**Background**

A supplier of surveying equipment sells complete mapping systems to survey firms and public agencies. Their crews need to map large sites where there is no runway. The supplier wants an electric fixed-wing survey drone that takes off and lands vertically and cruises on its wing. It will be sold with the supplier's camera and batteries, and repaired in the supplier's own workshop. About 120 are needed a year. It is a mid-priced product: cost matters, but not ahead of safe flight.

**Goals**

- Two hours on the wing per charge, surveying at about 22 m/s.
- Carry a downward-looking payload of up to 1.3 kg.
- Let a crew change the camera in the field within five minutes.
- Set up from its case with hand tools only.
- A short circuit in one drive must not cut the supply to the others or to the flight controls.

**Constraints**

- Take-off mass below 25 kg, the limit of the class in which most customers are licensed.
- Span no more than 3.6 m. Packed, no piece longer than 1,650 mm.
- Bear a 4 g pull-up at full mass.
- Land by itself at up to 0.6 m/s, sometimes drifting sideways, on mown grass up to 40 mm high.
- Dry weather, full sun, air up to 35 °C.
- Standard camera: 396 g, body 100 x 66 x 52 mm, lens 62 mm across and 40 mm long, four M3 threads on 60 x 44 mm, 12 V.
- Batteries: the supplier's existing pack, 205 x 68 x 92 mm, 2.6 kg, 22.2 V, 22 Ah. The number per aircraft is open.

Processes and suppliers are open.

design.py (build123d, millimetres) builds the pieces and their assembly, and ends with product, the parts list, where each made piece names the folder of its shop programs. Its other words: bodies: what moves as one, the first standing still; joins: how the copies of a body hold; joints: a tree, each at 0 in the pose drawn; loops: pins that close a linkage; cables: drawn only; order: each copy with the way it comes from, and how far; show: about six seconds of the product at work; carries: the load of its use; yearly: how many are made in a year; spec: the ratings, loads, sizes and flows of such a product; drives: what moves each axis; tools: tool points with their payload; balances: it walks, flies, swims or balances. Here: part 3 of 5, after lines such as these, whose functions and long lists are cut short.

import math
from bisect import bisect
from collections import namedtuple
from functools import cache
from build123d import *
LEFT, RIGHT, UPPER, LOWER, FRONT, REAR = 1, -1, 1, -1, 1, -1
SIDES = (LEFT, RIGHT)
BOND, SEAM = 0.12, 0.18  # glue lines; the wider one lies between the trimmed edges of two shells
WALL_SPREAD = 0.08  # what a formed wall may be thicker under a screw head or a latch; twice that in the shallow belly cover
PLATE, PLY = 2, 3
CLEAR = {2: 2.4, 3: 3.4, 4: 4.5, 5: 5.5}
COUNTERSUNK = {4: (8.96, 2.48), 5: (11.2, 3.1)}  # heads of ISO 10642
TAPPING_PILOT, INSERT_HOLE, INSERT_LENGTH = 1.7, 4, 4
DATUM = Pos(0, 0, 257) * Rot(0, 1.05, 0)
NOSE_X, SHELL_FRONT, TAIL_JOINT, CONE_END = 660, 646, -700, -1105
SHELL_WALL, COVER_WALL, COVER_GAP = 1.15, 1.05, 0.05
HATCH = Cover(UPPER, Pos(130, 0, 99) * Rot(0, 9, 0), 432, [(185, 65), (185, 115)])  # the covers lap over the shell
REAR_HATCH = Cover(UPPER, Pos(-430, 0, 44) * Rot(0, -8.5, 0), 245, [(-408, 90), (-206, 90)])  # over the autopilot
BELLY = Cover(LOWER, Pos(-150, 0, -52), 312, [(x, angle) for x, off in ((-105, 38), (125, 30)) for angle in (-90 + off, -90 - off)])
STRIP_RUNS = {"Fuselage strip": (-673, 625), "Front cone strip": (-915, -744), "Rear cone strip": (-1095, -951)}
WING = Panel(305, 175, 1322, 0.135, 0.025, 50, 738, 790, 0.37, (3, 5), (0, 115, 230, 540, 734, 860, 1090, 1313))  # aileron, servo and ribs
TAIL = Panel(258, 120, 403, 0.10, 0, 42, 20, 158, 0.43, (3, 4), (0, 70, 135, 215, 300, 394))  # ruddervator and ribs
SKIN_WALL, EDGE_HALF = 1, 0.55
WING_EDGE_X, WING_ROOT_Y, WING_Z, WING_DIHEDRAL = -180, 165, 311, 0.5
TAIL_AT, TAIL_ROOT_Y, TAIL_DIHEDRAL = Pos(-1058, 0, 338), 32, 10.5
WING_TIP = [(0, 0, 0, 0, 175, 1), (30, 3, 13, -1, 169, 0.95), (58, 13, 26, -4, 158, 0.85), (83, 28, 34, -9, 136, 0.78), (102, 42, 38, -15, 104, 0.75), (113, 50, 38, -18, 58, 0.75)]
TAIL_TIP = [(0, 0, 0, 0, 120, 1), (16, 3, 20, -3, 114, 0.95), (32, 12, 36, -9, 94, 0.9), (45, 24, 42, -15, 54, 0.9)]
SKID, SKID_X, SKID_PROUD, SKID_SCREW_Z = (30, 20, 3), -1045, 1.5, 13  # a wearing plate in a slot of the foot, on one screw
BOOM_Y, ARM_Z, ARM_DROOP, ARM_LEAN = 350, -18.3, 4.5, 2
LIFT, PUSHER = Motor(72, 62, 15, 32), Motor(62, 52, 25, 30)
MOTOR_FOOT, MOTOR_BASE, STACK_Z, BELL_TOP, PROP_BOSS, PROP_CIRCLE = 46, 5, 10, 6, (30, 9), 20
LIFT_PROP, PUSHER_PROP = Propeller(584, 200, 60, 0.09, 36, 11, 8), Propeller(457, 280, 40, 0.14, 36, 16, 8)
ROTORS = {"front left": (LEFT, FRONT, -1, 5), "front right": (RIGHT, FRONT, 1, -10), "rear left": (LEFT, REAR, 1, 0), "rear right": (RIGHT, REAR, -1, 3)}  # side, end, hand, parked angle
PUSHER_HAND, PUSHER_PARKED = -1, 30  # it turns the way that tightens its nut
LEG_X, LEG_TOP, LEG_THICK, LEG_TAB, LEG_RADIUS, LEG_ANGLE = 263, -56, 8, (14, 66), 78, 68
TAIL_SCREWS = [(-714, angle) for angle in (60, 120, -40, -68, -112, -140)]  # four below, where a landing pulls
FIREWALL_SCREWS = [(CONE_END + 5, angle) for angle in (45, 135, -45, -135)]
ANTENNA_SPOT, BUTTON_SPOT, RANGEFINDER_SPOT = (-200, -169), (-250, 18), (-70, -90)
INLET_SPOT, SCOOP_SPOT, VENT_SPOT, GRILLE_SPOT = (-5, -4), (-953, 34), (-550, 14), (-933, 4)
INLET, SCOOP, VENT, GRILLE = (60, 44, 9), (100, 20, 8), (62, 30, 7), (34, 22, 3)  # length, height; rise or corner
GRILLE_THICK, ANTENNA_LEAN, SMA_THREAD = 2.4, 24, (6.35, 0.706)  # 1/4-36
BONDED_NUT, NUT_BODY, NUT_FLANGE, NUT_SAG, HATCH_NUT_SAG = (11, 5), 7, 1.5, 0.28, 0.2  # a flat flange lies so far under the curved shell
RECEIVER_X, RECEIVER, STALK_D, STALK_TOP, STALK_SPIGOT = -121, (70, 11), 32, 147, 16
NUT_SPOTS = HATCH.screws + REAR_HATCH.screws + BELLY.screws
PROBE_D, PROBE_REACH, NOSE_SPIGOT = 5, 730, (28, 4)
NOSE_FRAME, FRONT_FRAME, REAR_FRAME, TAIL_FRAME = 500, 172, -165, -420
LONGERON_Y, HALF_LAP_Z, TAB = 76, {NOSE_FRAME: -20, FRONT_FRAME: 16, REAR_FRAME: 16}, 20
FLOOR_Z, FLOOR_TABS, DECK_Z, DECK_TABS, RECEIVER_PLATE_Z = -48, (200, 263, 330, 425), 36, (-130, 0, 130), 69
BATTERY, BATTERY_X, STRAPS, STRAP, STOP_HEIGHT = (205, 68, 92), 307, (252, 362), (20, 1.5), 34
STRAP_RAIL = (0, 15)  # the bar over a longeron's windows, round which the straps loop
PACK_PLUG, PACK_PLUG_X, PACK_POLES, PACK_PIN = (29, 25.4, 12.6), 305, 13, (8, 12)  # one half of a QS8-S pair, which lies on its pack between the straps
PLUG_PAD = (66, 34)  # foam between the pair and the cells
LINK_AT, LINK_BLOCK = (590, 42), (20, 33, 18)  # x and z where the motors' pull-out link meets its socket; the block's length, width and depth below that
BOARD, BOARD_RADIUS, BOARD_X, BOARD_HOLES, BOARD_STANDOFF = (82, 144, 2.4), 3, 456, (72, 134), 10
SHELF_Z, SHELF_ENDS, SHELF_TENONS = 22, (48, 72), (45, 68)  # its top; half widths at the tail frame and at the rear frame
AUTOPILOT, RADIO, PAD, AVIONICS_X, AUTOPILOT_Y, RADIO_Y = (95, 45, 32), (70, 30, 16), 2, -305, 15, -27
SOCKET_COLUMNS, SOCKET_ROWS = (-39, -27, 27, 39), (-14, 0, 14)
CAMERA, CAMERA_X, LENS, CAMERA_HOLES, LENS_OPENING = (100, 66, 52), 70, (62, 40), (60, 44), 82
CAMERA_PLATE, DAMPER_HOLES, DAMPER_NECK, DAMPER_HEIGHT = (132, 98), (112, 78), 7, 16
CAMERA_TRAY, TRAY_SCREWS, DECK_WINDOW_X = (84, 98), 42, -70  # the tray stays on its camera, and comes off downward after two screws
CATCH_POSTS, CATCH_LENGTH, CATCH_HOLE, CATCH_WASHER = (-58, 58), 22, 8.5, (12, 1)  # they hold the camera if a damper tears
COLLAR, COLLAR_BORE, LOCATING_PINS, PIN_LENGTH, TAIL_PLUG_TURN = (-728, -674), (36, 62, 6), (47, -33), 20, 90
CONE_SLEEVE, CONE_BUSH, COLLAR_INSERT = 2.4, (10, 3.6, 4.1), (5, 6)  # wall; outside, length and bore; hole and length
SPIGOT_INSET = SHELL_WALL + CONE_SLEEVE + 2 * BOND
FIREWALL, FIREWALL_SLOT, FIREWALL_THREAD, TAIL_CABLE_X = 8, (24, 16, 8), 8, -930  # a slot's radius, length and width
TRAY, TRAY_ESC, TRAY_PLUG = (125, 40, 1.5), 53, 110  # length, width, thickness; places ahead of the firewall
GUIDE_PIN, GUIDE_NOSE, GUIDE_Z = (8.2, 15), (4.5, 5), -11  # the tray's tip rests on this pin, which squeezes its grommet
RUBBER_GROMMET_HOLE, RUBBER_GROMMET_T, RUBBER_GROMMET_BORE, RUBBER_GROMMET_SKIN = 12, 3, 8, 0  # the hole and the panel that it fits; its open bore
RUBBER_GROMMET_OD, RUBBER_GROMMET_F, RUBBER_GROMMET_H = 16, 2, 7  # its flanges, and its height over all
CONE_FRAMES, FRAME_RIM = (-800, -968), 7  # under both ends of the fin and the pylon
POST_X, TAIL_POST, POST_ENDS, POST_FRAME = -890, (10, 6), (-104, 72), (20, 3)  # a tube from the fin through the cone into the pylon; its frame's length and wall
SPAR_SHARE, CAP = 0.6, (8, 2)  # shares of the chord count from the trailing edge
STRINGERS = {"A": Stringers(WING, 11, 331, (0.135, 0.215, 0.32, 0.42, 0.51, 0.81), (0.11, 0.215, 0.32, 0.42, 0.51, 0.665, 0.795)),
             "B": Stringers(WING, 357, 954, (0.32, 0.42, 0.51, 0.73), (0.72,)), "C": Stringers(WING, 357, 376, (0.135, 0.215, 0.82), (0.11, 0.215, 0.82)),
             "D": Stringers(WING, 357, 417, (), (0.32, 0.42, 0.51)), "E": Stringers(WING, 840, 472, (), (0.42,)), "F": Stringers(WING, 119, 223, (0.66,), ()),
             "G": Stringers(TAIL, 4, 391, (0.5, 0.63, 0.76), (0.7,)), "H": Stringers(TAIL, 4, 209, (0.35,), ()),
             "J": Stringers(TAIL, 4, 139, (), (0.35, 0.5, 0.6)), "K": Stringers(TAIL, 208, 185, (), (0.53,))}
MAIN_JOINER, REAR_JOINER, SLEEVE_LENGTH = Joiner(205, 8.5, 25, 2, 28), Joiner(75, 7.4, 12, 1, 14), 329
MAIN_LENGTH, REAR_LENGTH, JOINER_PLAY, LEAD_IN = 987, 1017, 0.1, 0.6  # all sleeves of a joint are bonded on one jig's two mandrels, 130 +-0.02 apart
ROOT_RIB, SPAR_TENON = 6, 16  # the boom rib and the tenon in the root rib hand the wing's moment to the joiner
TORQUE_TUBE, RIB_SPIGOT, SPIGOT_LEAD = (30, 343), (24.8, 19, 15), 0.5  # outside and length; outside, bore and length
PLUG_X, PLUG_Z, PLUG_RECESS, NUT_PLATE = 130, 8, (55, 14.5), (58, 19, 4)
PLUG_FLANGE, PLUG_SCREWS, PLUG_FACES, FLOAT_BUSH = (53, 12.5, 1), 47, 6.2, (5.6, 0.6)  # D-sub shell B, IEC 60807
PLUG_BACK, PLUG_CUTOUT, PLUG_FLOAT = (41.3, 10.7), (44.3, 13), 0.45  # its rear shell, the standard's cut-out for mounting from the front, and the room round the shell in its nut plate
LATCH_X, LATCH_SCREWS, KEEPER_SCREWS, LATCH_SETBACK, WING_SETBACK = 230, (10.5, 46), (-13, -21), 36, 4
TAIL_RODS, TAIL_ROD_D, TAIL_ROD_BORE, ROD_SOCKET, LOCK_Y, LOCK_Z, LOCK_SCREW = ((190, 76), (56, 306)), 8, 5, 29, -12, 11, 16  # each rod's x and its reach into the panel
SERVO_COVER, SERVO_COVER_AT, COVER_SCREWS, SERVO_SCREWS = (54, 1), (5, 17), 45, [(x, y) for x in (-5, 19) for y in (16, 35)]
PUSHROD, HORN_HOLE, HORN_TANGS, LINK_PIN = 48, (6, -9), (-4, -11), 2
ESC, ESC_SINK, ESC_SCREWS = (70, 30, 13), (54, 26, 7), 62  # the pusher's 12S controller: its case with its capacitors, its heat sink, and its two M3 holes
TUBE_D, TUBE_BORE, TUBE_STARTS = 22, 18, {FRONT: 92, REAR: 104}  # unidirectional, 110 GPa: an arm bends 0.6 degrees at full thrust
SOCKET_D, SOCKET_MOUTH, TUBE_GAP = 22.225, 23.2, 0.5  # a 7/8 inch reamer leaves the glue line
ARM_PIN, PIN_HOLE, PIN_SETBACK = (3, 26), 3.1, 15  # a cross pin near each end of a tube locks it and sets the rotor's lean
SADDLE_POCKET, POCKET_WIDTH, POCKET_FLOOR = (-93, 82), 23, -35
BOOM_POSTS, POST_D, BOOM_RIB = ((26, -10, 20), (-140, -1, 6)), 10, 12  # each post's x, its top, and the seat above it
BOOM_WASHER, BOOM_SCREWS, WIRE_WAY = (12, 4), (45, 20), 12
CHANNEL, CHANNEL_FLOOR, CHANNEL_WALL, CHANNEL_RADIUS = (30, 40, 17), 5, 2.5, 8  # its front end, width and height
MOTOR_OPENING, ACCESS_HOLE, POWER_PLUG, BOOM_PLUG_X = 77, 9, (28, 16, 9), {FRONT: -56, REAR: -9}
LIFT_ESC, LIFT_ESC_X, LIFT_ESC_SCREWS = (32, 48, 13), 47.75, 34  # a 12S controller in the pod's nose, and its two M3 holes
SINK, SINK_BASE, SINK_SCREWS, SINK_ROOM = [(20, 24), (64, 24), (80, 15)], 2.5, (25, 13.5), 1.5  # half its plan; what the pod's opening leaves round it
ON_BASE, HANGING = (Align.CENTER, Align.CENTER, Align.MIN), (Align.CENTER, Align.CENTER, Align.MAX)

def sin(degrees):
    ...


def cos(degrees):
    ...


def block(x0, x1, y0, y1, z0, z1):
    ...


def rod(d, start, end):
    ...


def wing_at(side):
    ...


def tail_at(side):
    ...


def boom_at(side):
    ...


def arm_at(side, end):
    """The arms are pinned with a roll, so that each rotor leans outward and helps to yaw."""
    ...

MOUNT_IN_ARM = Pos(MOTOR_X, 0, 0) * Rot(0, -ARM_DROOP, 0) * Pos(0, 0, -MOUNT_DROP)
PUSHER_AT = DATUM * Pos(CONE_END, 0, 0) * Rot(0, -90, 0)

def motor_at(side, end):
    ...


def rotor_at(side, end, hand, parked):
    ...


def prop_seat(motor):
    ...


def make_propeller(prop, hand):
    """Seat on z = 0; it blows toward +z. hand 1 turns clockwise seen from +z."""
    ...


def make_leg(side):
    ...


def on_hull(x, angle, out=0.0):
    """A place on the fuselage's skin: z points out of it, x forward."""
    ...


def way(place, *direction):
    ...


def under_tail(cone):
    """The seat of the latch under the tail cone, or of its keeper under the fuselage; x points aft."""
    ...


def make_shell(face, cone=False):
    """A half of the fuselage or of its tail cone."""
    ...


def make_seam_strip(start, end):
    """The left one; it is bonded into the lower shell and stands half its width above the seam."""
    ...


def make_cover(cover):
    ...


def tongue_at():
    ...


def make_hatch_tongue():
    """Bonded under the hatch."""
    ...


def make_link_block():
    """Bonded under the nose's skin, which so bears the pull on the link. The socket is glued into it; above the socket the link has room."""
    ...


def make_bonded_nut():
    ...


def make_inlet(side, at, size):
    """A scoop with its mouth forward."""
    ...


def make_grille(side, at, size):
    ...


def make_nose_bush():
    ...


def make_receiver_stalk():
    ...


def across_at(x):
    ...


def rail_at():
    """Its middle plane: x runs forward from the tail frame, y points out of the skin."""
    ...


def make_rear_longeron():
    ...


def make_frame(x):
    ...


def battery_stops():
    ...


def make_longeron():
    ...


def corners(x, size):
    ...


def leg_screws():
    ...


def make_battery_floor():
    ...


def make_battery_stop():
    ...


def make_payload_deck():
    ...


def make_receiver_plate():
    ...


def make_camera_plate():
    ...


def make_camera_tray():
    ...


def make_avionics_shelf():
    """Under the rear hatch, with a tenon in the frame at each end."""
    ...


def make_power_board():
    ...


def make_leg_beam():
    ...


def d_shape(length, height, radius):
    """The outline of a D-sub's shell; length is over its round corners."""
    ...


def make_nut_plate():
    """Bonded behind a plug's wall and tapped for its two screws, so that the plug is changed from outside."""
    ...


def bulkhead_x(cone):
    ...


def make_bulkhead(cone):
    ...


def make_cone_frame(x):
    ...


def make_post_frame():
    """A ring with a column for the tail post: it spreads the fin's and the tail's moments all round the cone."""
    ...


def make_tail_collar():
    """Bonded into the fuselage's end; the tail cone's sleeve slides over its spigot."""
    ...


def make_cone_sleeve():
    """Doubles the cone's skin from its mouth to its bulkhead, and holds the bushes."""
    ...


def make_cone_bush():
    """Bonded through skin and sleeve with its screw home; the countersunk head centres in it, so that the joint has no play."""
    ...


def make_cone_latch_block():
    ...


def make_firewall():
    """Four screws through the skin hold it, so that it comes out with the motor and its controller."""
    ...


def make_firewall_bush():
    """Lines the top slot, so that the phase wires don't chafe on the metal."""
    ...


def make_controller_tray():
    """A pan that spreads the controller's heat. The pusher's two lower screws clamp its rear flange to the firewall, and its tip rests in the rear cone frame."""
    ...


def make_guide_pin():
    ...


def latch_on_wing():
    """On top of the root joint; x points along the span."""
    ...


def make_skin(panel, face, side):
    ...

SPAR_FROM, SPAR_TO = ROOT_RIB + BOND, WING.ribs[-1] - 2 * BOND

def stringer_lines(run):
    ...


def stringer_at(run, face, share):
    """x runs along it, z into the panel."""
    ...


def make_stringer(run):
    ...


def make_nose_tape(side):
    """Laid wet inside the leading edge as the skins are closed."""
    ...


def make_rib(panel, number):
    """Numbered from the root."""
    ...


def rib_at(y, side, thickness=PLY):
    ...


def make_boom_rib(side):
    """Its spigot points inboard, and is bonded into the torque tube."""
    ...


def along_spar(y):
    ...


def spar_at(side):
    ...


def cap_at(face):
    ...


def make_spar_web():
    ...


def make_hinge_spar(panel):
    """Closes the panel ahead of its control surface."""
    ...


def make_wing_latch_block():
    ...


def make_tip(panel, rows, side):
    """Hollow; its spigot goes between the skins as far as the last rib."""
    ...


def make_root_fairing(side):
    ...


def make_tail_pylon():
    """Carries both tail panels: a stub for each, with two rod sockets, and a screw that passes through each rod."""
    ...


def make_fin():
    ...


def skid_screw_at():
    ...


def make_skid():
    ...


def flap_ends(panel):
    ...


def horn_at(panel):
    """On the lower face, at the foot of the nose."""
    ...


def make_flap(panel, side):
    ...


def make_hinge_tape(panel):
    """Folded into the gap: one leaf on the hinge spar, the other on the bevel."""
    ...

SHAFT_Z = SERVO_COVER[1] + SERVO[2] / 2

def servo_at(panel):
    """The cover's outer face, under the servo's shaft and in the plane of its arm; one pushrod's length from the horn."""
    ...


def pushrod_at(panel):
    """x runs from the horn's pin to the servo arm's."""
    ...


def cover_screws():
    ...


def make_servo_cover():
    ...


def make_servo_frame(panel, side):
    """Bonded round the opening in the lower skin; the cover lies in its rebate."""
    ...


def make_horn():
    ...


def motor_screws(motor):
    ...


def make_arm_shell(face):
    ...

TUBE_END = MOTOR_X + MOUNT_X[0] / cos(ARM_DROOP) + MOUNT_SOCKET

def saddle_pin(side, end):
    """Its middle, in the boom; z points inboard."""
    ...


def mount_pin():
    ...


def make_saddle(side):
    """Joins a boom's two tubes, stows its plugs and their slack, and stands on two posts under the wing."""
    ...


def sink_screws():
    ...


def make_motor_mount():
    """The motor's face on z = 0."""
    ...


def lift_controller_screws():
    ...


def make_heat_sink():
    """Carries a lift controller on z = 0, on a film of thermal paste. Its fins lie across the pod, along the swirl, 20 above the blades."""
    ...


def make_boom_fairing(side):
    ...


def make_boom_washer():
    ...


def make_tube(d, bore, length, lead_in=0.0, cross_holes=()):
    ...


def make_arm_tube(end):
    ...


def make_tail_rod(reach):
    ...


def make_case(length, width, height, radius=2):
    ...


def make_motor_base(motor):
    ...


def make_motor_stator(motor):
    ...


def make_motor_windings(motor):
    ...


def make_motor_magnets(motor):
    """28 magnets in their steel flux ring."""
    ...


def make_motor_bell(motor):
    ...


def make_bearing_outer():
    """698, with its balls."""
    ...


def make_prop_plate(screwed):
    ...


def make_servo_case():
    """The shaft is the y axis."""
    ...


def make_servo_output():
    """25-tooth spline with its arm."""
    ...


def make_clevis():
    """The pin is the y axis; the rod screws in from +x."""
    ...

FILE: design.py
def make_latch(setback):
    """Shut. The joint is at x = -setback; the bail reaches over it."""
    with BuildPart() as latch:
        add(block(LATCH_SCREWS[0] - 4, LATCH_SCREWS[1] + 4, -6, 6, 0, 1))
        with BuildSketch(Plane.XZ):
            Polygon((15, 1), (42, 1), (42, 3.5), (30, 6.5), (17, 6.5), (15, 5), align=None)
        extrude(amount=5, both=True)
        with BuildSketch(Plane.XY.offset(2.8)):
            with Locations((8.6 - setback / 2, 0)):
                RectangleRounded(34.8 + setback, 13.2, 2.6)
                RectangleRounded(31.6 + setback, 10, 1, mode=Mode.SUBTRACT)
        extrude(amount=1.6)
        with Locations(*[(x, 0) for x in LATCH_SCREWS]):
            Hole(CLEAR[2] / 2, 2)
    return latch.part


def make_keeper():
    with BuildPart() as keeper:
        add([block(KEEPER_SCREWS[1] - 4, -2, -6, 6, 0, 1), block(-7.08, -3, -3.8, 3.8, 0, 5.5)])
        with Locations(*[(x, 0) for x in KEEPER_SCREWS]):
            Hole(CLEAR[2] / 2, 2)
    return keeper.part


def make_plug(male):
    """D-sub 9W4, shell B: four power poles and five signals. The flange's face is z = 0; it mates toward +z.
    The screws clamp only its two bushes, on which it floats 0.4 each way."""
    with BuildPart() as plug:
        Box(*PLUG_FLANGE, align=HANGING)
        extrude(d_shape(*PLUG_BACK, 3), -4.6)
        Box(36, 8, 10, align=HANGING)
        with GridLocations(PLUG_SCREWS, 0, 2, 1):
            Cylinder(FLOAT_BUSH[0] / 2, FLOAT_BUSH[1], align=ON_BASE)
        with BuildSketch() as shell:
            Trapezoid(40.4, 9.4, 80) if male else Trapezoid(38.9, 8, 80)
            fillet(shell.vertices(), 2.4 if male else 1.8)
            if male:
                offset(amount=-0.5, mode=Mode.SUBTRACT)
        extrude(amount=PLUG_FACES - 0.2)
        with Locations(*[(side * x, 0) for side in SIDES for x in (7, 14)]):
            Cylinder(1.8, PLUG_FACES - 0.5, align=ON_BASE) if male else Hole(1.85, PLUG_FACES)
        with GridLocations(PLUG_SCREWS, 0, 2, 1):
            Hole(3.1 / 2, 2)
    return plug.part


def make_controller():
    with BuildPart() as controller:
        add(make_case(*ESC))
        with Locations((0, 0, ESC[2])):
            Box(*ESC_SINK, align=ON_BASE)
        with Locations((0, 0, ESC[2] + ESC_SINK[2])):
            with GridLocations(0, 4.8, 1, 5):
                Box(ESC_SINK[0], 2.8, ESC_SINK[2] - 1.5, align=HANGING, mode=Mode.SUBTRACT)
            with GridLocations(9.5, 0, 5, 1):
                Box(3, ESC_SINK[1], ESC_SINK[2] - 1.5, align=HANGING, mode=Mode.SUBTRACT)
        with GridLocations(ESC_SCREWS, 0, 2, 1):
            Hole(3 / 2, ESC[2])
    return controller.part


def make_lift_controller():
    with BuildPart() as controller:
        add(make_case(*LIFT_ESC))
        with GridLocations(0, LIFT_ESC_SCREWS, 1, 2):
            Hole(3 / 2, LIFT_ESC[2])
    return controller.part


def make_autopilot():
    with BuildPart() as autopilot:
        add(make_case(*AUTOPILOT[:2], 16, 4))
        add(make_case(40, 39, AUTOPILOT[2], 3))
        with Locations(*[(x, y, 16) for x in SOCKET_COLUMNS for y in SOCKET_ROWS]):
            Box(5, 11, 5, align=HANGING, mode=Mode.SUBTRACT)  # a keyed socket for each lead, and one for USB
    return autopilot.part


def make_camera():
    """The back on z = 0; it looks down."""
    with BuildPart() as camera:
        Box(*CAMERA, align=HANGING)
        fillet(camera.edges().filter_by(Axis.Z), 8)
        with Locations((0, 0, -CAMERA[2])):
            Cylinder(LENS[0] / 2, LENS[1], align=HANGING)
        with Locations((0, 0, -CAMERA[2] - LENS[1])):
            Cone(LENS[0] / 2 - 5, 14, 5, align=ON_BASE, mode=Mode.SUBTRACT)
        with GridLocations(*CAMERA_HOLES, 2, 2):
            Hole(3 / 2, 7)
    return camera.part


def make_rangefinder():
    with BuildPart() as finder:
        Box(35, 16, 13, align=HANGING)
        with GridLocations(13, 0, 2, 1):
            Cylinder(5.2, 1.6, align=ON_BASE)
    return finder.part


def make_damper():
    """Silicone ball with a neck for the plate at each end."""
    half = [(5, -PLATE - 2), (5, -PLATE), (DAMPER_NECK / 2, -PLATE), (DAMPER_NECK / 2, 0), (5.5, 0), (4.5, 2), (7.5, 6)]
    with BuildPart() as damper:
        with BuildSketch(Plane.XZ):
            Polygon((2, half[0][1]), *half, *[(r, DAMPER_HEIGHT - z) for r, z in half[::-1]], (2, DAMPER_HEIGHT - half[0][1]), align=None)
        revolve(axis=Axis.Z)
    return damper.part


def make_rubber_grommet_grommet():
    with BuildPart() as grommet:
        with Locations((0, 0, RUBBER_GROMMET_F / 2), (0, 0, -RUBBER_GROMMET_T - RUBBER_GROMMET_F / 2)):
            Cylinder(RUBBER_GROMMET_OD / 2, RUBBER_GROMMET_F)
        fillet(grommet.edges(), 0.4 * RUBBER_GROMMET_F)
        with Locations((0, 0, -RUBBER_GROMMET_T / 2)):
            Cylinder(RUBBER_GROMMET_HOLE / 2, RUBBER_GROMMET_T)  # the groove that the panel sits in
        with Locations((0, 0, RUBBER_GROMMET_F - RUBBER_GROMMET_SKIN)):
            Cylinder(RUBBER_GROMMET_BORE / 2, RUBBER_GROMMET_H - RUBBER_GROMMET_SKIN, align=(Align.CENTER, Align.CENTER, Align.MAX), mode=Mode.SUBTRACT)
        rims = grommet.edges().filter_by(GeomType.CIRCLE).filter_by(lambda e: abs(e.radius - RUBBER_GROMMET_BORE / 2) < 0.01).sort_by(Axis.Z)
        fillet(rims[:1] if RUBBER_GROMMET_SKIN else rims, 0.2 * RUBBER_GROMMET_F)
    return grommet.part


def make_pack_plug(male):
    """Half a QS8-S pair, with ribs for the fingers. It lies on z = 0; the halves meet at x = 0, and the male lies ahead."""
    (length, width, height), (d, reach), end = PACK_PLUG, PACK_PIN, FRONT if male else REAR
    with BuildPart() as half:
        add(block(0, end * length, -width / 2, width / 2, 0, height))
        fillet(half.edges().filter_by(Axis.X), 3)
        with Locations((end * length / 2, 0, height / 2)), GridLocations(4, width, 5, 2):
            Box(2, 1.2, height, mode=Mode.SUBTRACT)
        add([rod(d, (0, side * PACK_POLES / 2, height / 2), (-reach, side * PACK_POLES / 2, height / 2)) for side in SIDES], mode=Mode.ADD if male else Mode.SUBTRACT)
    return half.part


def make_strap():
    """Over both packs, and at each end round a longeron's top bar and back on itself."""
    (width, thick), (low, high) = STRAP, STRAP_RAIL
    edge, top, inner, outer = BATTERY[1] + 1, FLOOR_Z + PLATE + BATTERY[2], LONGERON_Y - PLATE / 2 - thick, LONGERON_Y + PLATE / 2 + thick
    with BuildPart() as strap:
        with BuildSketch(Plane.YZ):
            Polygon((0, top), (edge, top), (inner, high + 9), (inner, low - thick), (outer, low - thick), (outer, high), (edge + 1.2, top + thick), (0, top + thick), align=None)
            with Locations((LONGERON_Y, (low + high) / 2)):
                Rectangle(PLATE, high - low, mode=Mode.SUBTRACT)
            mirror(about=Plane.YZ)
        extrude(amount=width / 2, both=True)
    return strap.part


def make_receiver():
    with BuildPart() as receiver:
        with BuildSketch(Plane.XZ) as profile:
            Polygon((0, 0), (RECEIVER[0] / 2 - 10, 0), (RECEIVER[0] / 2, 5), (RECEIVER[0] / 2, RECEIVER[1] - 1.5), (0, RECEIVER[1]), align=None)
            fillet(profile.vertices().group_by(Axis.X)[-1].sort_by(Axis.Y)[-1], 2.5)
        revolve(axis=Axis.Z)
    return receiver.part


def make_antenna():
    """On its SMA bulkhead, z = 0; past the knuckle it points to +y, and leans out."""
    knuckle = Plane((0, 0, 38), z_dir=(0, cos(ANTENNA_LEAN), sin(ANTENNA_LEAN)))
    with BuildPart() as antenna:
        add([rod(SMA_THREAD[0], (0, 0, -9), (0, 0, 0)), rod(10, (0, 0, 0), (0, 0, 38))])
        with Locations(knuckle):
            Sphere(6.5)
            Cone(5.5, 4.5, 80, align=ON_BASE)
            Cone(3.5, 2, 140, align=ON_BASE)
    return antenna.part


def make_button():
    with BuildPart() as button:
        add([rod(7, (0, 0, -7), (0, 0, 0)), rod(11, (0, 0, 0), (0, 0, 1.5)), rod(5, (0, 0, 0), (0, 0, 3)), rod(5.5, (0, 0, -16), (0, 0, 0))])
    return button.part


def make_screw(standard, d, length):
    """Origin under the head; a countersunk one's is its top."""
    across, high = {"ISO4762": {2: (3.8, 2), 4: (7, 4)}, "ISO7380": {3: (5.7, 1.65), 4: (7.6, 2.2)}, "ISO7045": {2: (4, 1.6)}, "TAPPING": {2.2: (4.2, 1.8)},
                    "ISO10642": COUNTERSUNK, "DIN653": {3: (12, 2.5)}}[standard][d]
    with BuildPart() as screw:
        Cylinder(d / 2, length, align=HANGING)
        if standard == "ISO10642":
            Cone(d / 2, across / 2, high, align=HANGING)
        else:
            Cylinder(across / 2, high, align=ON_BASE)
            chamfer(screw.edges().filter_by(GeomType.CIRCLE).sort_by(Axis.Z)[-1], high * (0.1 if standard == "ISO4762" else 0.45))
        if standard != "DIN653":
            with BuildSketch(Plane.XY.offset(high * (standard != "ISO10642"))):
                RegularPolygon(0.35 * d, 6, major_radius=False)
            extrude(amount=-0.55 * high, mode=Mode.SUBTRACT)
    return screw.part


def make_hexagon(flats, d, height):
    """A nut or a standoff, on z = 0."""
    with BuildPart() as hexagon:
        with BuildSketch():
            RegularPolygon(flats / 2, 6, major_radius=False)
            Circle(d / 2, mode=Mode.SUBTRACT)
        extrude(amount=height)
    return hexagon.part


def make_lock_nut():
    with BuildPart() as nut:
        add(make_hexagon(13, 8, 6.8))
        with Locations((0, 0, 6.8)):
            Cone(6.1, 5.2, 2.4, align=ON_BASE)
        Hole(8 / 2, 10)
    return nut.part


def make_pin(d, length):
    with BuildPart() as pin:
        Cylinder(d / 2, length, align=ON_BASE)
    return pin.part


def make_insert(hole, length):
    with BuildPart() as insert:
        Cylinder(hole / 2, length, align=HANGING)
        Hole((hole - 1) / 2, length)
    return insert.part

def make_threaded_rod():
    with BuildPart() as threaded:
        Cylinder(2 / 2, PUSHROD - 18, align=HANGING)
    return threaded.part


# ================================================================ Where the pieces stand

ARMS = [rotor[:2] for rotor in ROTORS.values()]
LINKAGES = [(panel, side) for panel in (WING, TAIL) for side in SIDES]
FLIP = Rot(180, 0, 0)


def panel_at(panel, side):
    return wing_at(side) if panel is WING else tail_at(side)


def opposite(place, side):
    """A place on the left, or its image on the right for a piece that is its own mirror image in y."""
    if side == LEFT:
        return place
    image = lambda v: Vector(v.X, -v.Y, v.Z)
    return Plane(image(place.position), image(way(place, 1, 0, 0)), image(way(place, 0, 0, 1))).location


def on_panel(panel, side, place):
    return panel_at(panel, side) * opposite(place, side)


def turned_over(side):
    """For a piece that is its own mirror image in z."""
    return Rot(90 - 90 * side, 0, 0)


def in_body(x, y, z):
    return DATUM * Pos(x, y, z)


def along_y(side):
    return Rot(-90 * side, 0, 0)


def joiner_at(joiner, y):
    return Pos(WING_EDGE_X + joiner.x, y, WING_Z + joiner.z) * along_y(LEFT)


def sleeve_starts(length):
    """In the left and the right wing."""
    return [WING_ROOT_Y + 0.2, -WING_ROOT_Y - 0.2 - length]


def root_plug_at(side, male):
    return wing_at(side) * Pos(PLUG_X, -side * (PLUG_FLANGE[2] + (0 if male else PLUG_FACES)), PLUG_Z) * Plane(origin=(0, 0, 0), x_dir=(side if male else -side, 0, 0), z_dir=(0, -side if male else side, 0)).location


def tail_plug_at(male):
    x = bulkhead_x(False) - PLUG_FLANGE[2] - (PLUG_FACES if male else 0)
    return DATUM * Plane((x, 0, COLLAR_BORE[2]), (0, 0, 1 if male else -1), (1 if male else -1, 0, 0)).location


def plug_mounts():
    """Three sockets, then three plugs: the flange's face, and the wall behind it."""
    return [mount for male in (False, True) for mount in (*((root_plug_at(side, male), ROOT_RIB if male else PLY) for side in SIDES), (tail_plug_at(male), PLATE))]


def on_tray(x, z=TRAY[2]):
    return in_body(CONE_END + FIREWALL + x, 0, z - TRAY[2] / 2)


def guide_at():
    return in_body(0, 0, GUIDE_Z) * across_at(CONE_END + FIREWALL + TRAY[0])


def link_at():
    """On end, so that the link is pulled up and out."""
    return in_body(LINK_AT[0] + PACK_PLUG[2] / 2, 0, LINK_AT[1]) * Rot(0, -90, 0)


def pack_plug_at(side):
    return in_body(PACK_PLUG_X, side * (BATTERY[1] + 2) / 2, FLOOR_Z + PLATE + BATTERY[2] + PAD)


def latch_places():
    return [on_panel(WING, side, latch_on_wing() * Pos(WING_SETBACK, 0, 0)) for side in SIDES] + [DATUM * under_tail(True)]


def keeper_places():
    return [wing_at(side) * Pos(0, -side * BOND, 0) * opposite(latch_on_wing(), side) for side in SIDES] + [DATUM * under_tail(False)]


def motor_places(motor):
    return [rotor_at(*rotor) for rotor in ROTORS.values()] if motor is LIFT else [PUSHER_AT * Rot(0, 0, 90 + PUSHER_PARKED)]


def stator_places(motor):
    return [motor_at(*arm) for arm in ARMS] if motor is LIFT else [PUSHER_AT]


def bearing_places(motor):
    return [place * Pos(0, 0, z) for place in stator_places(motor) for z in (2, STACK_Z + motor.stack - 6)]


def servo_place(panel, side, z=0.0):
    return on_panel(panel, side, servo_at(panel)) * Pos(0, 0, z)


def cover_screw_places():
    return [servo_place(panel, side) * Pos(x, side * y, 0) for panel, side in LINKAGES for x, y in cover_screws()]


def clevis_places():
    return [on_panel(panel, side, pushrod_at(panel)) * end for panel, side in LINKAGES for end in (Location(), Pos(PUSHROD, 0, 0) * Rot(0, 0, 180))]


def tube_length(end):
    return round(TUBE_END - TUBE_STARTS[end] - 1)


def mount_at(side, end):
    return arm_at(side, end) * MOUNT_IN_ARM


def under_sinks(points):
    return [mount_at(*arm) * Pos(x, y, -SINK_BASE) * FLIP for arm in ARMS for x, y in points]


def controller_screws():
    """Two under each lift controller, then the two under the pusher's."""
    return under_sinks(lift_controller_screws()) + [on_tray(TRAY_ESC + end * ESC_SCREWS / 2, 0) * FLIP for end in SIDES]


def stringer_places(letter, sides=SIDES):
    return [on_panel(STRINGERS[letter].panel, side, stringer_at(STRINGERS[letter], *line)) for side in sides for line in stringer_lines(STRINGERS[letter])]


def arm_pins():
    return [place for side, end in ARMS for place in (boom_at(side) * saddle_pin(side, end), mount_at(side, end) * mount_pin())]


def rod_locks():
    return [tail_at(side) * Pos(x, side * LOCK_Y, LOCK_Z) for side in SIDES for x, _ in TAIL_RODS]


BOARD_Z, CAMERA_PLATE_Z = FLOOR_Z + PLATE + BOARD_STANDOFF, DECK_Z - DAMPER_HEIGHT - PLATE
CAMERA_Z = CAMERA_PLATE_Z - PLATE
STANDOFFS = [(x, y, FLOOR_Z, BOARD_Z + BOARD[2]) for x, y in corners(BOARD_X, BOARD_HOLES)]
STANDOFFS += [(CAMERA_X + x, 0, DECK_Z - CATCH_LENGTH - CATCH_WASHER[1], DECK_Z + PLATE) for x in CATCH_POSTS]

if __name__ == "__main__":
    made = cache(lambda make, *sizes: make(*sizes))  # one solid for all copies of a piece
    assembly = Compound(children=[
        DATUM * make_shell(LOWER),  # Fuselage lower-1
        DATUM * make_shell(UPPER),  # Fuselage upper-1
        *[DATUM * turned_over(side) * made(make_seam_strip, *STRIP_RUNS["Fuselage strip"]) for side in SIDES],  # Fuselage strip
        DATUM * HATCH.at * make_cover(HATCH),  # Hatch-1
        DATUM * REAR_HATCH.at * make_cover(REAR_HATCH),  # Rear hatch-1
        DATUM * tongue_at() * make_hatch_tongue(),  # Hatch tongue-1
        DATUM * make_link_block(),  # Link block-1
        link_at() * make_pack_plug(False),  # Link socket-1
        link_at() * make_pack_plug(True),  # Motor link-1
        DATUM * BELLY.at * make_cover(BELLY),  # Belly cover-1
        *[DATUM * place * made(make_bonded_nut) for place in [*(on_hull(*at, -SHELL_WALL - (HATCH_NUT_SAG if at in HATCH.screws else NUT_SAG)) for at in NUT_SPOTS), *(Pos(CAMERA_X, side * TRAY_SCREWS, CAMERA_PLATE_Z + PLATE + BOND) * FLIP for side in SIDES)]],  # Bonded nut
        *[DATUM * on_hull(*at, COVER_GAP + COVER_WALL + WALL_SPREAD) * made(make_screw, "DIN653", 3, 8) for at in HATCH.screws],  # Thumb screw
        *[DATUM * on_hull(*at, COVER_GAP + COVER_WALL + 2 * WALL_SPREAD) * made(make_screw, "ISO7380", 3, 6) for at in REAR_HATCH.screws],  # Rear hatch screw
        *[DATUM * on_hull(*at, COVER_GAP + COVER_WALL + 2 * WALL_SPREAD) * made(make_screw, "ISO7380", 3, 6) for at in BELLY.screws],  # Belly screw
        DATUM * on_hull(*INLET_SPOT) * make_inlet(LEFT, INLET_SPOT, INLET),  # Left inlet-1
        DATUM * opposite(on_hull(*INLET_SPOT), RIGHT) * make_inlet(RIGHT, INLET_SPOT, INLET),  # Right inlet-1
        DATUM * on_hull(*VENT_SPOT) * make_grille(LEFT, VENT_SPOT, VENT),  # Left vent-1
        DATUM * opposite(on_hull(*VENT_SPOT), RIGHT) * make_grille(RIGHT, VENT_SPOT, VENT),  # Right vent-1
        DATUM * across_at(SHELL_FRONT + 0.05) * make_nose_bush(),  # Nose bush-1
        DATUM * across_at(PROBE_REACH - 110) * make_tube(PROBE_D, 1.5, 110),  # Pitot probe-1
        in_body(RECEIVER_X, 0, RECEIVER_PLATE_Z + PLATE) * make_receiver_stalk(),  # Receiver stalk-1
        in_body(RECEIVER_X, 0, STALK_TOP) * make_receiver(),  # Satellite receiver-1
        DATUM * on_hull(*ANTENNA_SPOT) * Rot(0, 0, 180) * make_antenna(),  # Antenna-1
        DATUM * on_hull(*ANTENNA_SPOT, -SHELL_WALL - 0.15 - 2) * make_hexagon(8, SMA_THREAD[0], 2),  # Antenna nut-1
        DATUM * on_hull(*BUTTON_SPOT) * make_button(),  # Arming button-1
        DATUM * on_hull(*BUTTON_SPOT, -SHELL_WALL - 0.15 - 2) * make_hexagon(10, 7, 2),  # Button nut-1
        DATUM * across_at(NOSE_FRAME) * make_frame(NOSE_FRAME),  # Nose frame-1
        DATUM * across_at(FRONT_FRAME) * make_frame(FRONT_FRAME),  # Front frame-1
        DATUM * across_at(REAR_FRAME) * make_frame(REAR_FRAME),  # Rear frame-1
        DATUM * across_at(TAIL_FRAME) * make_frame(TAIL_FRAME),  # Tail frame-1
        *[DATUM * rib_at(LONGERON_Y - PLATE / 2, side, PLATE) * made(make_longeron) for side in SIDES],  # Longeron
        *[DATUM * opposite(rail_at(), side) * turned_over(side) * made(make_rear_longeron) for side in SIDES],  # Rear longeron
        in_body(0, 0, FLOOR_Z) * make_battery_floor(),  # Battery floor-1
        *[in_body(x, 0, FLOOR_Z + PLATE + STOP_HEIGHT / 2) * Rot(0, 90, 0) * made(make_battery_stop) for x in battery_stops()],  # Battery stop
        in_body(0, 0, DECK_Z) * make_payload_deck(),  # Payload deck-1
        in_body(RECEIVER_X, 0, RECEIVER_PLATE_Z) * make_receiver_plate(),  # Receiver plate-1
        in_body(LEG_X, 0, FLOOR_Z) * make_leg_beam(),  # Leg beam-1
        in_body(LEG_X, 0, LEG_TOP) * make_leg(LEFT),  # Left leg-1
        in_body(LEG_X, 0, LEG_TOP) * make_leg(RIGHT),  # Right leg-1
        *[in_body(LEG_X + x, y, FLOOR_Z) * made(make_screw, "ISO10642", 5, 16) for x, y in leg_screws()],  # Leg screw
        *[in_body(BATTERY_X, side * (BATTERY[1] + 2) / 2, FLOOR_Z + PLATE) * made(make_case, *BATTERY, 4) for side in SIDES],  # Battery pack
        *[pack_plug_at(side) * Pos(0, 0, -PAD) * made(make_case, *PLUG_PAD, PAD) for side in SIDES],  # Plug pad
        *[pack_plug_at(side) * made(make_pack_plug, False) for side in SIDES],  # Pack socket
        *[pack_plug_at(side) * made(make_pack_plug, True) for side in SIDES],  # Pack plug
        *[in_body(x, 0, 0) * made(make_strap) for x in STRAPS],  # Battery strap
        in_body(BOARD_X, 0, BOARD_Z) * make_power_board(),  # Power board-1
        *[in_body(x, y, FLOOR_Z + PLATE) * made(make_hexagon, 5.5, 3, BOARD_STANDOFF) for x, y in corners(BOARD_X, BOARD_HOLES)],  # Board standoff
        *[in_body(CAMERA_X + x, 0, DECK_Z - CATCH_LENGTH) * made(make_hexagon, 5.5, 3, CATCH_LENGTH) for x in CATCH_POSTS],  # Catch post
        *[in_body(x, y, bottom) * made(make_tube, CATCH_WASHER[0], 3.2, CATCH_WASHER[1]) for x, y, bottom, _ in STANDOFFS[-2:]],  # Catch washer
        *[in_body(x, y, top) * made(make_screw, "ISO7380", 3, 6) for x, y, _, top in STANDOFFS],  # Upper standoff screw
        *[in_body(x, y, bottom) * FLIP * made(make_screw, "ISO7380", 3, 6) for x, y, bottom, _ in STANDOFFS],  # Lower standoff screw
        in_body(NOSE_FRAME + PLATE, 0, 18) * Rot(0, 90, 0) * make_case(18, 26, 11),  # Airspeed sensor-1
        in_body(0, 0, SHELF_Z - PLATE) * make_avionics_shelf(),  # Avionics shelf-1
        in_body(AVIONICS_X, AUTOPILOT_Y, SHELF_Z) * make_case(AUTOPILOT[0] - 10, AUTOPILOT[1] - 6, PAD),  # Autopilot pad-1
        in_body(AVIONICS_X, AUTOPILOT_Y, SHELF_Z + PAD) * make_autopilot(),  # Autopilot-1
        in_body(AVIONICS_X, RADIO_Y, SHELF_Z) * make_case(*RADIO),  # Radio-1
        in_body(CAMERA_X, 0, CAMERA_PLATE_Z) * make_camera_plate(),  # Camera plate-1
        in_body(CAMERA_X, 0, CAMERA_Z) * make_camera_tray(),  # Camera tray-1
        *[in_body(CAMERA_X, side * TRAY_SCREWS, CAMERA_Z) * FLIP * made(make_screw, "ISO7380", 3, 8) for side in SIDES],  # Tray screw
        in_body(CAMERA_X, 0, CAMERA_Z) * make_camera(),  # Camera-1
        *[in_body(x, y, CAMERA_Z + PLATE) * made(make_screw, "ISO7380", 3, 6) for x, y in corners(CAMERA_X, CAMERA_HOLES)],  # Camera screw
        *[in_body(x, y, CAMERA_PLATE_Z + PLATE) * made(make_damper) for x, y in corners(CAMERA_X, DAMPER_HOLES)],  # Damper
        DATUM * on_hull(*RANGEFINDER_SPOT, -0.35) * make_rangefinder(),  # Rangefinder-1
        joiner_at(MAIN_JOINER, -SLEEVE_LENGTH / 2) * make_tube(MAIN_JOINER.sleeve, MAIN_JOINER.d + JOINER_PLAY, SLEEVE_LENGTH),  # Main sleeve-1
        *[joiner_at(MAIN_JOINER, y) * made(make_tube, TORQUE_TUBE[0], MAIN_JOINER.d + JOINER_PLAY, TORQUE_TUBE[1]) for y in sleeve_starts(TORQUE_TUBE[1])],  # Torque tube
        *[joiner_at(REAR_JOINER, y) * made(make_tube, REAR_JOINER.sleeve, REAR_JOINER.d + JOINER_PLAY, SLEEVE_LENGTH) for y in (-SLEEVE_LENGTH / 2, *sleeve_starts(SLEEVE_LENGTH))],  # Rear sleeve
        joiner_at(MAIN_JOINER, -MAIN_LENGTH / 2) * make_tube(MAIN_JOINER.d, MAIN_JOINER.d - 2 * MAIN_JOINER.wall, MAIN_LENGTH, LEAD_IN),  # Main joiner-1
        joiner_at(REAR_JOINER, -REAR_LENGTH / 2) * make_tube(REAR_JOINER.d, REAR_JOINER.d - 2 * REAR_JOINER.wall, REAR_LENGTH, LEAD_IN),  # Rear joiner-1
        wing_at(LEFT) * Pos(0, -BOND, 0) * make_root_fairing(LEFT),  # Left root fairing-1
        wing_at(RIGHT) * Pos(0, BOND, 0) * make_root_fairing(RIGHT),  # Right root fairing-1
        *[place * made(make_plug, False) for place, _ in plug_mounts()[:3]],  # Socket
        *[place * made(make_plug, True) for place, _ in plug_mounts()[3:]],  # Plug
        *[place * Pos(end * PLUG_SCREWS / 2, 0, FLOAT_BUSH[1]) * made(make_screw, "ISO7380", 3, 12) for place, _ in plug_mounts() for end in SIDES],  # Plug screw
        *[place * Pos(0, 0, -PLUG_FLANGE[2] - wall - BOND - NUT_PLATE[2]) * made(make_nut_plate) for place, wall in plug_mounts()],  # Nut plate
        *[place * made(make_latch, WING_SETBACK) for place in latch_places()[:2]],  # Wing latch
        latch_places()[2] * make_latch(LATCH_SETBACK),  # Tail latch-1
        *[place * made(make_keeper) for place in keeper_places()],  # Keeper
        *[place * Pos(x, 0, 1) * made(make_screw, "TAPPING", 2.2, 6.5) for place in latch_places() for x in LATCH_SCREWS],  # Latch screw
        *[place * Pos(x, 0, 1) * made(make_screw, "TAPPING", 2.2, 6.5) for place in keeper_places() for x in KEEPER_SCREWS],  # Keeper screw

        wing_at(LEFT) * make_skin(WING, UPPER, LEFT),  # Left wing upper-1
        wing_at(LEFT) * make_skin(WING, LOWER, LEFT),  # Left wing lower-1
        wing_at(RIGHT) * make_skin(WING, UPPER, RIGHT),  # Right wing upper-1
        wing_at(RIGHT) * make_skin(WING, LOWER, RIGHT),  # Right wing lower-1
        *[wing_at(side) * rib_at(WING.ribs[0], side, ROOT_RIB) * made(make_rib, WING, 1) for side in SIDES],  # Wing rib A
        *[wing_at(side) * rib_at(WING.ribs[1], side) * made(make_rib, WING, 2) for side in SIDES],  # Wing rib B
        *[wing_at(side) * rib_at(WING.ribs[2], side) * made(make_rib, WING, 3) for side in SIDES],  # Wing rib C
        *[wing_at(side) * rib_at(WING.ribs[3], side) * made(make_rib, WING, 4) for side in SIDES],  # Wing rib D
        *[wing_at(side) * rib_at(WING.ribs[4], side) * made(make_rib, WING, 5) for side in SIDES],  # Wing rib E
        *[wing_at(side) * rib_at(WING.ribs[5], side) * made(make_rib, WING, 6) for side in SIDES],  # Wing rib F
        *[wing_at(side) * rib_at(WING.ribs[6], side) * made(make_rib, WING, 7) for side in SIDES],  # Wing rib G
        *[wing_at(side) * rib_at(WING.ribs[7], side) * made(make_rib, WING, 8) for side in SIDES],  # Wing rib H
        wing_at(LEFT) * rib_at(BOOM_Y - BOOM_RIB / 2, LEFT, BOOM_RIB) * make_boom_rib(LEFT),  # Left boom rib-1
        wing_at(RIGHT) * rib_at(BOOM_Y - BOOM_RIB / 2, RIGHT, BOOM_RIB) * make_boom_rib(RIGHT),  # Right boom rib-1
        *[place * made(make_stringer, STRINGERS["A"]) for place in stringer_places("A")],  # Stringer A
        *[place * made(make_stringer, STRINGERS["B"]) for place in stringer_places("B")],  # Stringer B
        *[place * made(make_stringer, STRINGERS["C"]) for place in stringer_places("C")],  # Stringer C
        *[place * made(make_stringer, STRINGERS["D"]) for place in stringer_places("D")],  # Stringer D
        *[place * made(make_stringer, STRINGERS["E"]) for place in stringer_places("E")],  # Stringer E
        *[place * made(make_stringer, STRINGERS["F"]) for place in stringer_places("F")],  # Stringer F
        wing_at(LEFT) * make_nose_tape(LEFT),  # Left nose tape-1
        wing_at(RIGHT) * make_nose_tape(RIGHT),  # Right nose tape-1
        *[wing_at(side) * spar_at(side) * rib_at(-PLY / 2, LEFT) * made(make_spar_web) for side in SIDES],  # Spar web
        *[wing_at(side) * spar_at(side) * cap_at(face) * Pos(along_spar(SPAR_TO) / 2, 0, -CAP[1] / 2) * made(make_case, int(along_spar(SPAR_TO)) - 1, *CAP, 0) for side in SIDES for face in (UPPER, LOWER)],  # Spar cap
        *[wing_at(side) * Pos(WING.flap_chord + PLY / 2, 0, 0) * Rot(0, 0, 90 * side) * rib_at(-PLY / 2, LEFT) * made(make_hinge_spar, WING) for side in SIDES],  # Wing hinge spar
        *[place * Pos(0, 0, -SKIN_WALL - 0.15 - 9) * made(make_wing_latch_block) for place in latch_places()[:2]],  # Wing latch block
        wing_at(LEFT) * Pos(0, WING.span + 0.05, 0) * make_tip(WING, WING_TIP, LEFT),  # Left wing tip-1
        wing_at(RIGHT) * Pos(0, -WING.span - 0.05, 0) * make_tip(WING, WING_TIP, RIGHT),  # Right wing tip-1
        wing_at(LEFT) * make_flap(WING, LEFT),  # Left aileron-1
        wing_at(RIGHT) * make_flap(WING, RIGHT),  # Right aileron-1
        *[wing_at(side) * Pos(0, side * sum(flap_ends(WING)) / 2, 0) * made(make_hinge_tape, WING) for side in SIDES],  # Aileron hinge
        servo_place(WING, LEFT) * make_servo_frame(WING, LEFT),  # Left wing servo frame-1
        servo_place(WING, RIGHT) * make_servo_frame(WING, RIGHT),  # Right wing servo frame-1

        boom_at(LEFT) * make_saddle(LEFT),  # Left saddle-1
        boom_at(RIGHT) * make_saddle(RIGHT),  # Right saddle-1
        boom_at(LEFT) * make_boom_fairing(LEFT),  # Left boom fairing-1
        boom_at(RIGHT) * make_boom_fairing(RIGHT),  # Right boom fairing-1
        *[boom_at(side) * Pos(x, 0, seat) * made(make_boom_washer) for side in SIDES for x, _, seat in BOOM_POSTS],  # Boom washer
        *[boom_at(side) * Pos(BOOM_POSTS[0][0], 0, BOOM_POSTS[0][2] + BOOM_WASHER[1]) * made(make_screw, "ISO7380", 4, BOOM_SCREWS[0]) for side in SIDES],  # Front boom screw
        *[boom_at(side) * Pos(BOOM_POSTS[1][0], 0, BOOM_POSTS[1][2] + BOOM_WASHER[1]) * made(make_screw, "ISO7380", 4, BOOM_SCREWS[1]) for side in SIDES],  # Rear boom screw
        *[arm_at(side, FRONT) * across_at(TUBE_STARTS[FRONT] + TUBE_GAP) * made(make_arm_tube, FRONT) for side in SIDES],  # Front arm tube
        *[arm_at(side, REAR) * across_at(TUBE_STARTS[REAR] + TUBE_GAP) * made(make_arm_tube, REAR) for side in SIDES],  # Rear arm tube
        *[place * Pos(0, 0, -ARM_PIN[1] / 2) * made(make_pin, *ARM_PIN) for place in arm_pins()],  # Arm pin
        *[arm_at(*arm) * made(make_arm_shell, UPPER) for arm in ARMS],  # Arm upper
        *[arm_at(*arm) * made(make_arm_shell, LOWER) for arm in ARMS],  # Arm lower
        *[mount_at(*arm) * made(make_motor_mount) for arm in ARMS],  # Motor mount
        *[mount_at(*arm) * made(make_heat_sink) for arm in ARMS],  # Heat sink
        *[place * made(make_screw, "ISO7380", 3, 8) for place in under_sinks(sink_screws())],  # Heat sink screw
        *[mount_at(*arm) * Pos(LIFT_ESC_X, 0, 0) * made(make_lift_controller) for arm in ARMS],  # Lift controller
        on_tray(TRAY_ESC) * make_controller(),  # Speed controller-1
        *[place * made(make_screw, "ISO7380", 3, 8) for place in controller_screws()],  # Controller screw
        *[boom_at(side) * Pos(BOOM_PLUG_X[end], 0, POCKET_FLOOR) * made(make_case, *POWER_PLUG) for side, end in ARMS],  # Boom plug
        *[place * made(make_motor_base, LIFT) for place in stator_places(LIFT)],  # Lift motor base
        *[place * made(make_motor_stator, LIFT) for place in stator_places(LIFT)],  # Lift motor stator
        *[place * made(make_motor_windings, LIFT) for place in stator_places(LIFT)],  # Lift motor windings
        *[place * made(make_motor_magnets, LIFT) for place in motor_places(LIFT)],  # Lift motor magnets
        *[place * made(make_motor_bell, LIFT) for place in motor_places(LIFT)],  # Lift motor bell
        *[place * made(make_bearing_outer) for place in bearing_places(LIFT)],  # Lift motor outer ring
        *[place * made(make_tube, 11.5, 8, 6) for place in bearing_places(LIFT)],  # Lift motor inner ring
        *[place * Pos(0, 0, 1) * made(make_tube, 11.5, 8, 1) for place in motor_places(LIFT)],  # Lift motor collar
        *[mount_at(*arm) * Pos(x, y, CHANNEL_FLOOR) * made(make_screw, "ISO4762", 4, 10) for arm in ARMS for x, y in motor_screws(LIFT)],  # Motor screw
        *[PUSHER_AT * Pos(x, y, -FIREWALL) * FLIP * made(make_screw, "ISO4762", 4, 12) for x, y in motor_screws(PUSHER) if x > 0],  # Pusher screw
        *[PUSHER_AT * Pos(x, y, -FIREWALL - TRAY[2]) * FLIP * made(make_screw, "ISO4762", 4, 14) for x, y in motor_screws(PUSHER) if x < 0],  # Long pusher screw
        *[rotor_at(*rotor) * Pos(0, 0, prop_seat(LIFT)) * made(make_propeller, LIFT_PROP, -1) for rotor in ROTORS.values() if rotor[2] == -1],  # Clockwise propeller
        *[rotor_at(*rotor) * Pos(0, 0, prop_seat(LIFT)) * made(make_propeller, LIFT_PROP, 1) for rotor in ROTORS.values() if rotor[2] == 1],  # Anticlockwise propeller
        *[place * Pos(0, 0, prop_seat(LIFT) + LIFT_PROP.hub_height) * made(make_prop_plate, True) for place in motor_places(LIFT)],  # Propeller plate
        *[place * Rot(0, 0, a) * Pos(PROP_CIRCLE / 2, 0, prop_seat(LIFT) + LIFT_PROP.hub_height + 2) * made(make_screw, "ISO7380", 3, 20) for place in motor_places(LIFT) for a in range(0, 360, 90)],  # Propeller screw

        DATUM * make_tail_collar(),  # Tail collar-1
        *[DATUM * on_hull(*at, -SPIGOT_INSET - 0.3) * made(make_insert, *COLLAR_INSERT) for at in TAIL_SCREWS],  # Collar insert
        *[place * made(make_insert, INSERT_HOLE, INSERT_LENGTH) for place in rod_locks()],  # Insert
        DATUM * make_cone_sleeve(),  # Cone sleeve-1
        *[DATUM * on_hull(*at) * made(make_cone_bush) for at in TAIL_SCREWS],  # Cone bush
        *[DATUM * on_hull(*at) * made(make_screw, "ISO10642", 4, 10) for at in TAIL_SCREWS],  # Cone screw
        DATUM * across_at(bulkhead_x(False)) * make_bulkhead(False),  # Fuselage bulkhead-1
        DATUM * across_at(bulkhead_x(True)) * make_bulkhead(True),  # Cone bulkhead-1
        *[in_body(0, 0, z) * across_at(bulkhead_x(True)) * made(make_pin, 3, PIN_LENGTH) for z in LOCATING_PINS],  # Locating pin
        DATUM * make_shell(LOWER, cone=True),  # Cone lower-1
        DATUM * make_shell(UPPER, cone=True),  # Cone upper-1
        *[DATUM * turned_over(side) * made(make_seam_strip, *STRIP_RUNS["Front cone strip"]) for side in SIDES],  # Front cone strip
        *[DATUM * turned_over(side) * made(make_seam_strip, *STRIP_RUNS["Rear cone strip"]) for side in SIDES],  # Rear cone strip
        DATUM * across_at(CONE_FRAMES[0]) * make_cone_frame(CONE_FRAMES[0]),  # Front cone frame-1
        DATUM * across_at(CONE_FRAMES[1]) * make_cone_frame(CONE_FRAMES[1]),  # Rear cone frame-1
        DATUM * make_post_frame(),  # Post frame-1
        in_body(POST_X, 0, POST_ENDS[0]) * make_tube(*TAIL_POST, POST_ENDS[1] - POST_ENDS[0], LEAD_IN),  # Tail post-1
        DATUM * make_cone_latch_block(),  # Cone latch block-1
        DATUM * on_hull(*GRILLE_SPOT) * make_grille(LEFT, GRILLE_SPOT, GRILLE),  # Left grille-1
        DATUM * opposite(on_hull(*GRILLE_SPOT), RIGHT) * make_grille(RIGHT, GRILLE_SPOT, GRILLE),  # Right grille-1
        DATUM * on_hull(*SCOOP_SPOT) * make_inlet(LEFT, SCOOP_SPOT, SCOOP),  # Left scoop-1
        DATUM * opposite(on_hull(*SCOOP_SPOT), RIGHT) * make_inlet(RIGHT, SCOOP_SPOT, SCOOP),  # Right scoop-1
        on_tray(0, 0) * make_controller_tray(),  # Controller tray-1
        guide_at() * make_guide_pin(),  # Guide pin-1
        guide_at() * Pos(0, 0, -TRAY[2]) * FLIP * made(make_screw, "ISO7380", 3, 8),  # Guide pin screw-1
        in_body(0, 0, GUIDE_Z) * across_at(CONE_FRAMES[1]) * Pos(0, 0, PLY) * make_rubber_grommet_grommet(),  # Guide grommet-1
        on_tray(TRAY_PLUG) * make_case(*POWER_PLUG),  # Pusher plug-1
        DATUM * across_at(CONE_END) * make_firewall(),  # Firewall-1
        in_body(CONE_END + FIREWALL, 0, FIREWALL_SLOT[0]) * Rot(0, 90, 0) * make_firewall_bush(),  # Firewall bush-1
        *[DATUM * on_hull(*at, WALL_SPREAD) * made(make_screw, "ISO7380", 3, 8) for at in FIREWALL_SCREWS],  # Firewall screw
        PUSHER_AT * make_motor_base(PUSHER),  # Pusher motor base-1
        PUSHER_AT * make_motor_stator(PUSHER),  # Pusher motor stator-1
        PUSHER_AT * make_motor_windings(PUSHER),  # Pusher motor windings-1
        motor_places(PUSHER)[0] * make_motor_magnets(PUSHER),  # Pusher motor magnets-1
        motor_places(PUSHER)[0] * make_motor_bell(PUSHER),  # Pusher motor bell-1
        *[place * made(make_bearing_outer) for place in bearing_places(PUSHER)],  # Pusher motor outer ring
        *[place * made(make_tube, 11.5, 8, 6) for place in bearing_places(PUSHER)],  # Pusher motor inner ring
        PUSHER_AT * Pos(0, 0, 1) * made(make_tube, 11.5, 8, 1),  # Pusher motor collar-1

        motor_places(PUSHER)[0] * Pos(0, 0, prop_seat(PUSHER)) * make_propeller(PUSHER_PROP, PUSHER_HAND),  # Pusher propeller-1
        PUSHER_AT * Pos(0, 0, prop_seat(PUSHER) + PUSHER_PROP.hub_height) * make_prop_plate(False),  # Pusher washer-1
        PUSHER_AT * Pos(0, 0, prop_seat(PUSHER) + PUSHER_PROP.hub_height + 2) * make_lock_nut(),  # Pusher nut-1
        Location() * make_fin(),  # Fin-1
        Pos(SKID_X, SKID[2] / 2, 0) * Plane.XZ.location * make_skid(),  # Skid-1
        skid_screw_at() * make_screw("TAPPING", 2.2, 9.5),  # Skid screw-1
        TAIL_AT * make_tail_pylon(),  # Tail pylon-1
        *[place * made(make_screw, "ISO7380", 3, LOCK_SCREW) for place in rod_locks()],  # Rod lock screw
        tail_at(LEFT) * make_skin(TAIL, UPPER, LEFT),  # Left tail upper-1
        tail_at(LEFT) * make_skin(TAIL, LOWER, LEFT),  # Left tail lower-1
        tail_at(RIGHT) * make_skin(TAIL, UPPER, RIGHT),  # Right tail upper-1
        tail_at(RIGHT) * make_skin(TAIL, LOWER, RIGHT),  # Right tail lower-1
        *[tail_at(side) * rib_at(TAIL.ribs[0], side) * made(make_rib, TAIL, 1) for side in SIDES],  # Tail rib A
        *[tail_at(side) * rib_at(TAIL.ribs[1], side) * made(make_rib, TAIL, 2) for side in SIDES],  # Tail rib B
        *[tail_at(side) * rib_at(TAIL.ribs[2], side) * made(make_rib, TAIL, 3) for side in SIDES],  # Tail rib C
        *[tail_at(side) * rib_at(TAIL.ribs[3], side) * made(make_rib, TAIL, 4) for side in SIDES],  # Tail rib D
        *[tail_at(side) * rib_at(TAIL.ribs[4], side) * made(make_rib, TAIL, 5) for side in SIDES],  # Tail rib E
        *[tail_at(side) * rib_at(TAIL.ribs[5], side) * made(make_rib, TAIL, 6) for side in SIDES],  # Tail rib F
        *[place * made(make_stringer, STRINGERS["G"]) for place in stringer_places("G")],  # Stringer G
        *[place * made(make_stringer, STRINGERS["H"]) for place in stringer_places("H")],  # Stringer H
        *[place * made(make_stringer, STRINGERS["J"]) for place in stringer_places("J")],  # Stringer J
        *[place * made(make_stringer, STRINGERS["K"]) for place in stringer_places("K")],  # Stringer K
        *[tail_at(side) * Pos(TAIL_RODS[0][0], -side * ROD_SOCKET, 0) * along_y(side) * Rot(0, 0, 90) * made(make_tail_rod, TAIL_RODS[0][1]) for side in SIDES],  # Front tail rod
        *[tail_at(side) * Pos(TAIL_RODS[1][0], -side * ROD_SOCKET, 0) * along_y(side) * Rot(0, 0, 90) * made(make_tail_rod, TAIL_RODS[1][1]) for side in SIDES],  # Rear tail rod
        *[tail_at(side) * Pos(TAIL.flap_chord + PLY / 2, 0, 0) * Rot(0, 0, 90 * side) * rib_at(-PLY / 2, LEFT) * made(make_hinge_spar, TAIL) for side in SIDES],  # Tail hinge spar
        tail_at(LEFT) * Pos(0, TAIL.span + 0.05, 0) * make_tip(TAIL, TAIL_TIP, LEFT),  # Left tail tip-1
        tail_at(RIGHT) * Pos(0, -TAIL.span - 0.05, 0) * make_tip(TAIL, TAIL_TIP, RIGHT),  # Right tail tip-1
        tail_at(LEFT) * make_flap(TAIL, LEFT),  # Left ruddervator-1
        tail_at(RIGHT) * make_flap(TAIL, RIGHT),  # Right ruddervator-1
        *[tail_at(side) * Pos(0, side * sum(flap_ends(TAIL)) / 2, 0) * made(make_hinge_tape, TAIL) for side in SIDES],  # Ruddervator hinge
        servo_place(TAIL, LEFT) * make_servo_frame(TAIL, LEFT),  # Left tail servo frame-1
        servo_place(TAIL, RIGHT) * make_servo_frame(TAIL, RIGHT),  # Right tail servo frame-1

        *[servo_place(panel, side, SERVO_COVER[1] * (side == RIGHT)) * turned_over(side) * made(make_servo_cover) for panel, side in LINKAGES],  # Servo cover
        *[servo_place(panel, side, SHAFT_Z) * turned_over(side) * made(make_servo_case) for panel, side in LINKAGES],  # Servo case
        *[servo_place(panel, side, SHAFT_Z) * Rot(0, 0, 90 - 90 * side) * made(make_servo_output) for panel, side in LINKAGES],  # Servo output
        *[servo_place(panel, side) * Pos(x, side * y, 0) * FLIP * made(make_screw, "ISO7045", 2, 6) for panel, side in LINKAGES for x, y in SERVO_SCREWS],  # Servo screw
        *[place * FLIP * made(make_screw, "TAPPING", 2.2, 6.5) for place in cover_screw_places()],  # Cover screw
        *[on_panel(panel, side, horn_at(panel)) * rib_at(-PLATE / 2, LEFT, PLATE) * made(make_horn) for panel, side in LINKAGES],  # Horn
        *[on_panel(panel, side, pushrod_at(panel)) * Pos(9, 0, 0) * Rot(0, -90, 0) * made(make_threaded_rod) for panel, side in LINKAGES],  # Pushrod
        *[place * made(make_clevis) for place in clevis_places()],  # Clevis
        *[place * across_at(16) * made(make_hexagon, 4, 2, 1.6) for place in clevis_places()],  # Clevis nut
        *[place * along_y(LEFT) * Pos(0, 0, -3) * made(make_pin, LINK_PIN, 6) for place in clevis_places()],  # Clevis pin
    ])
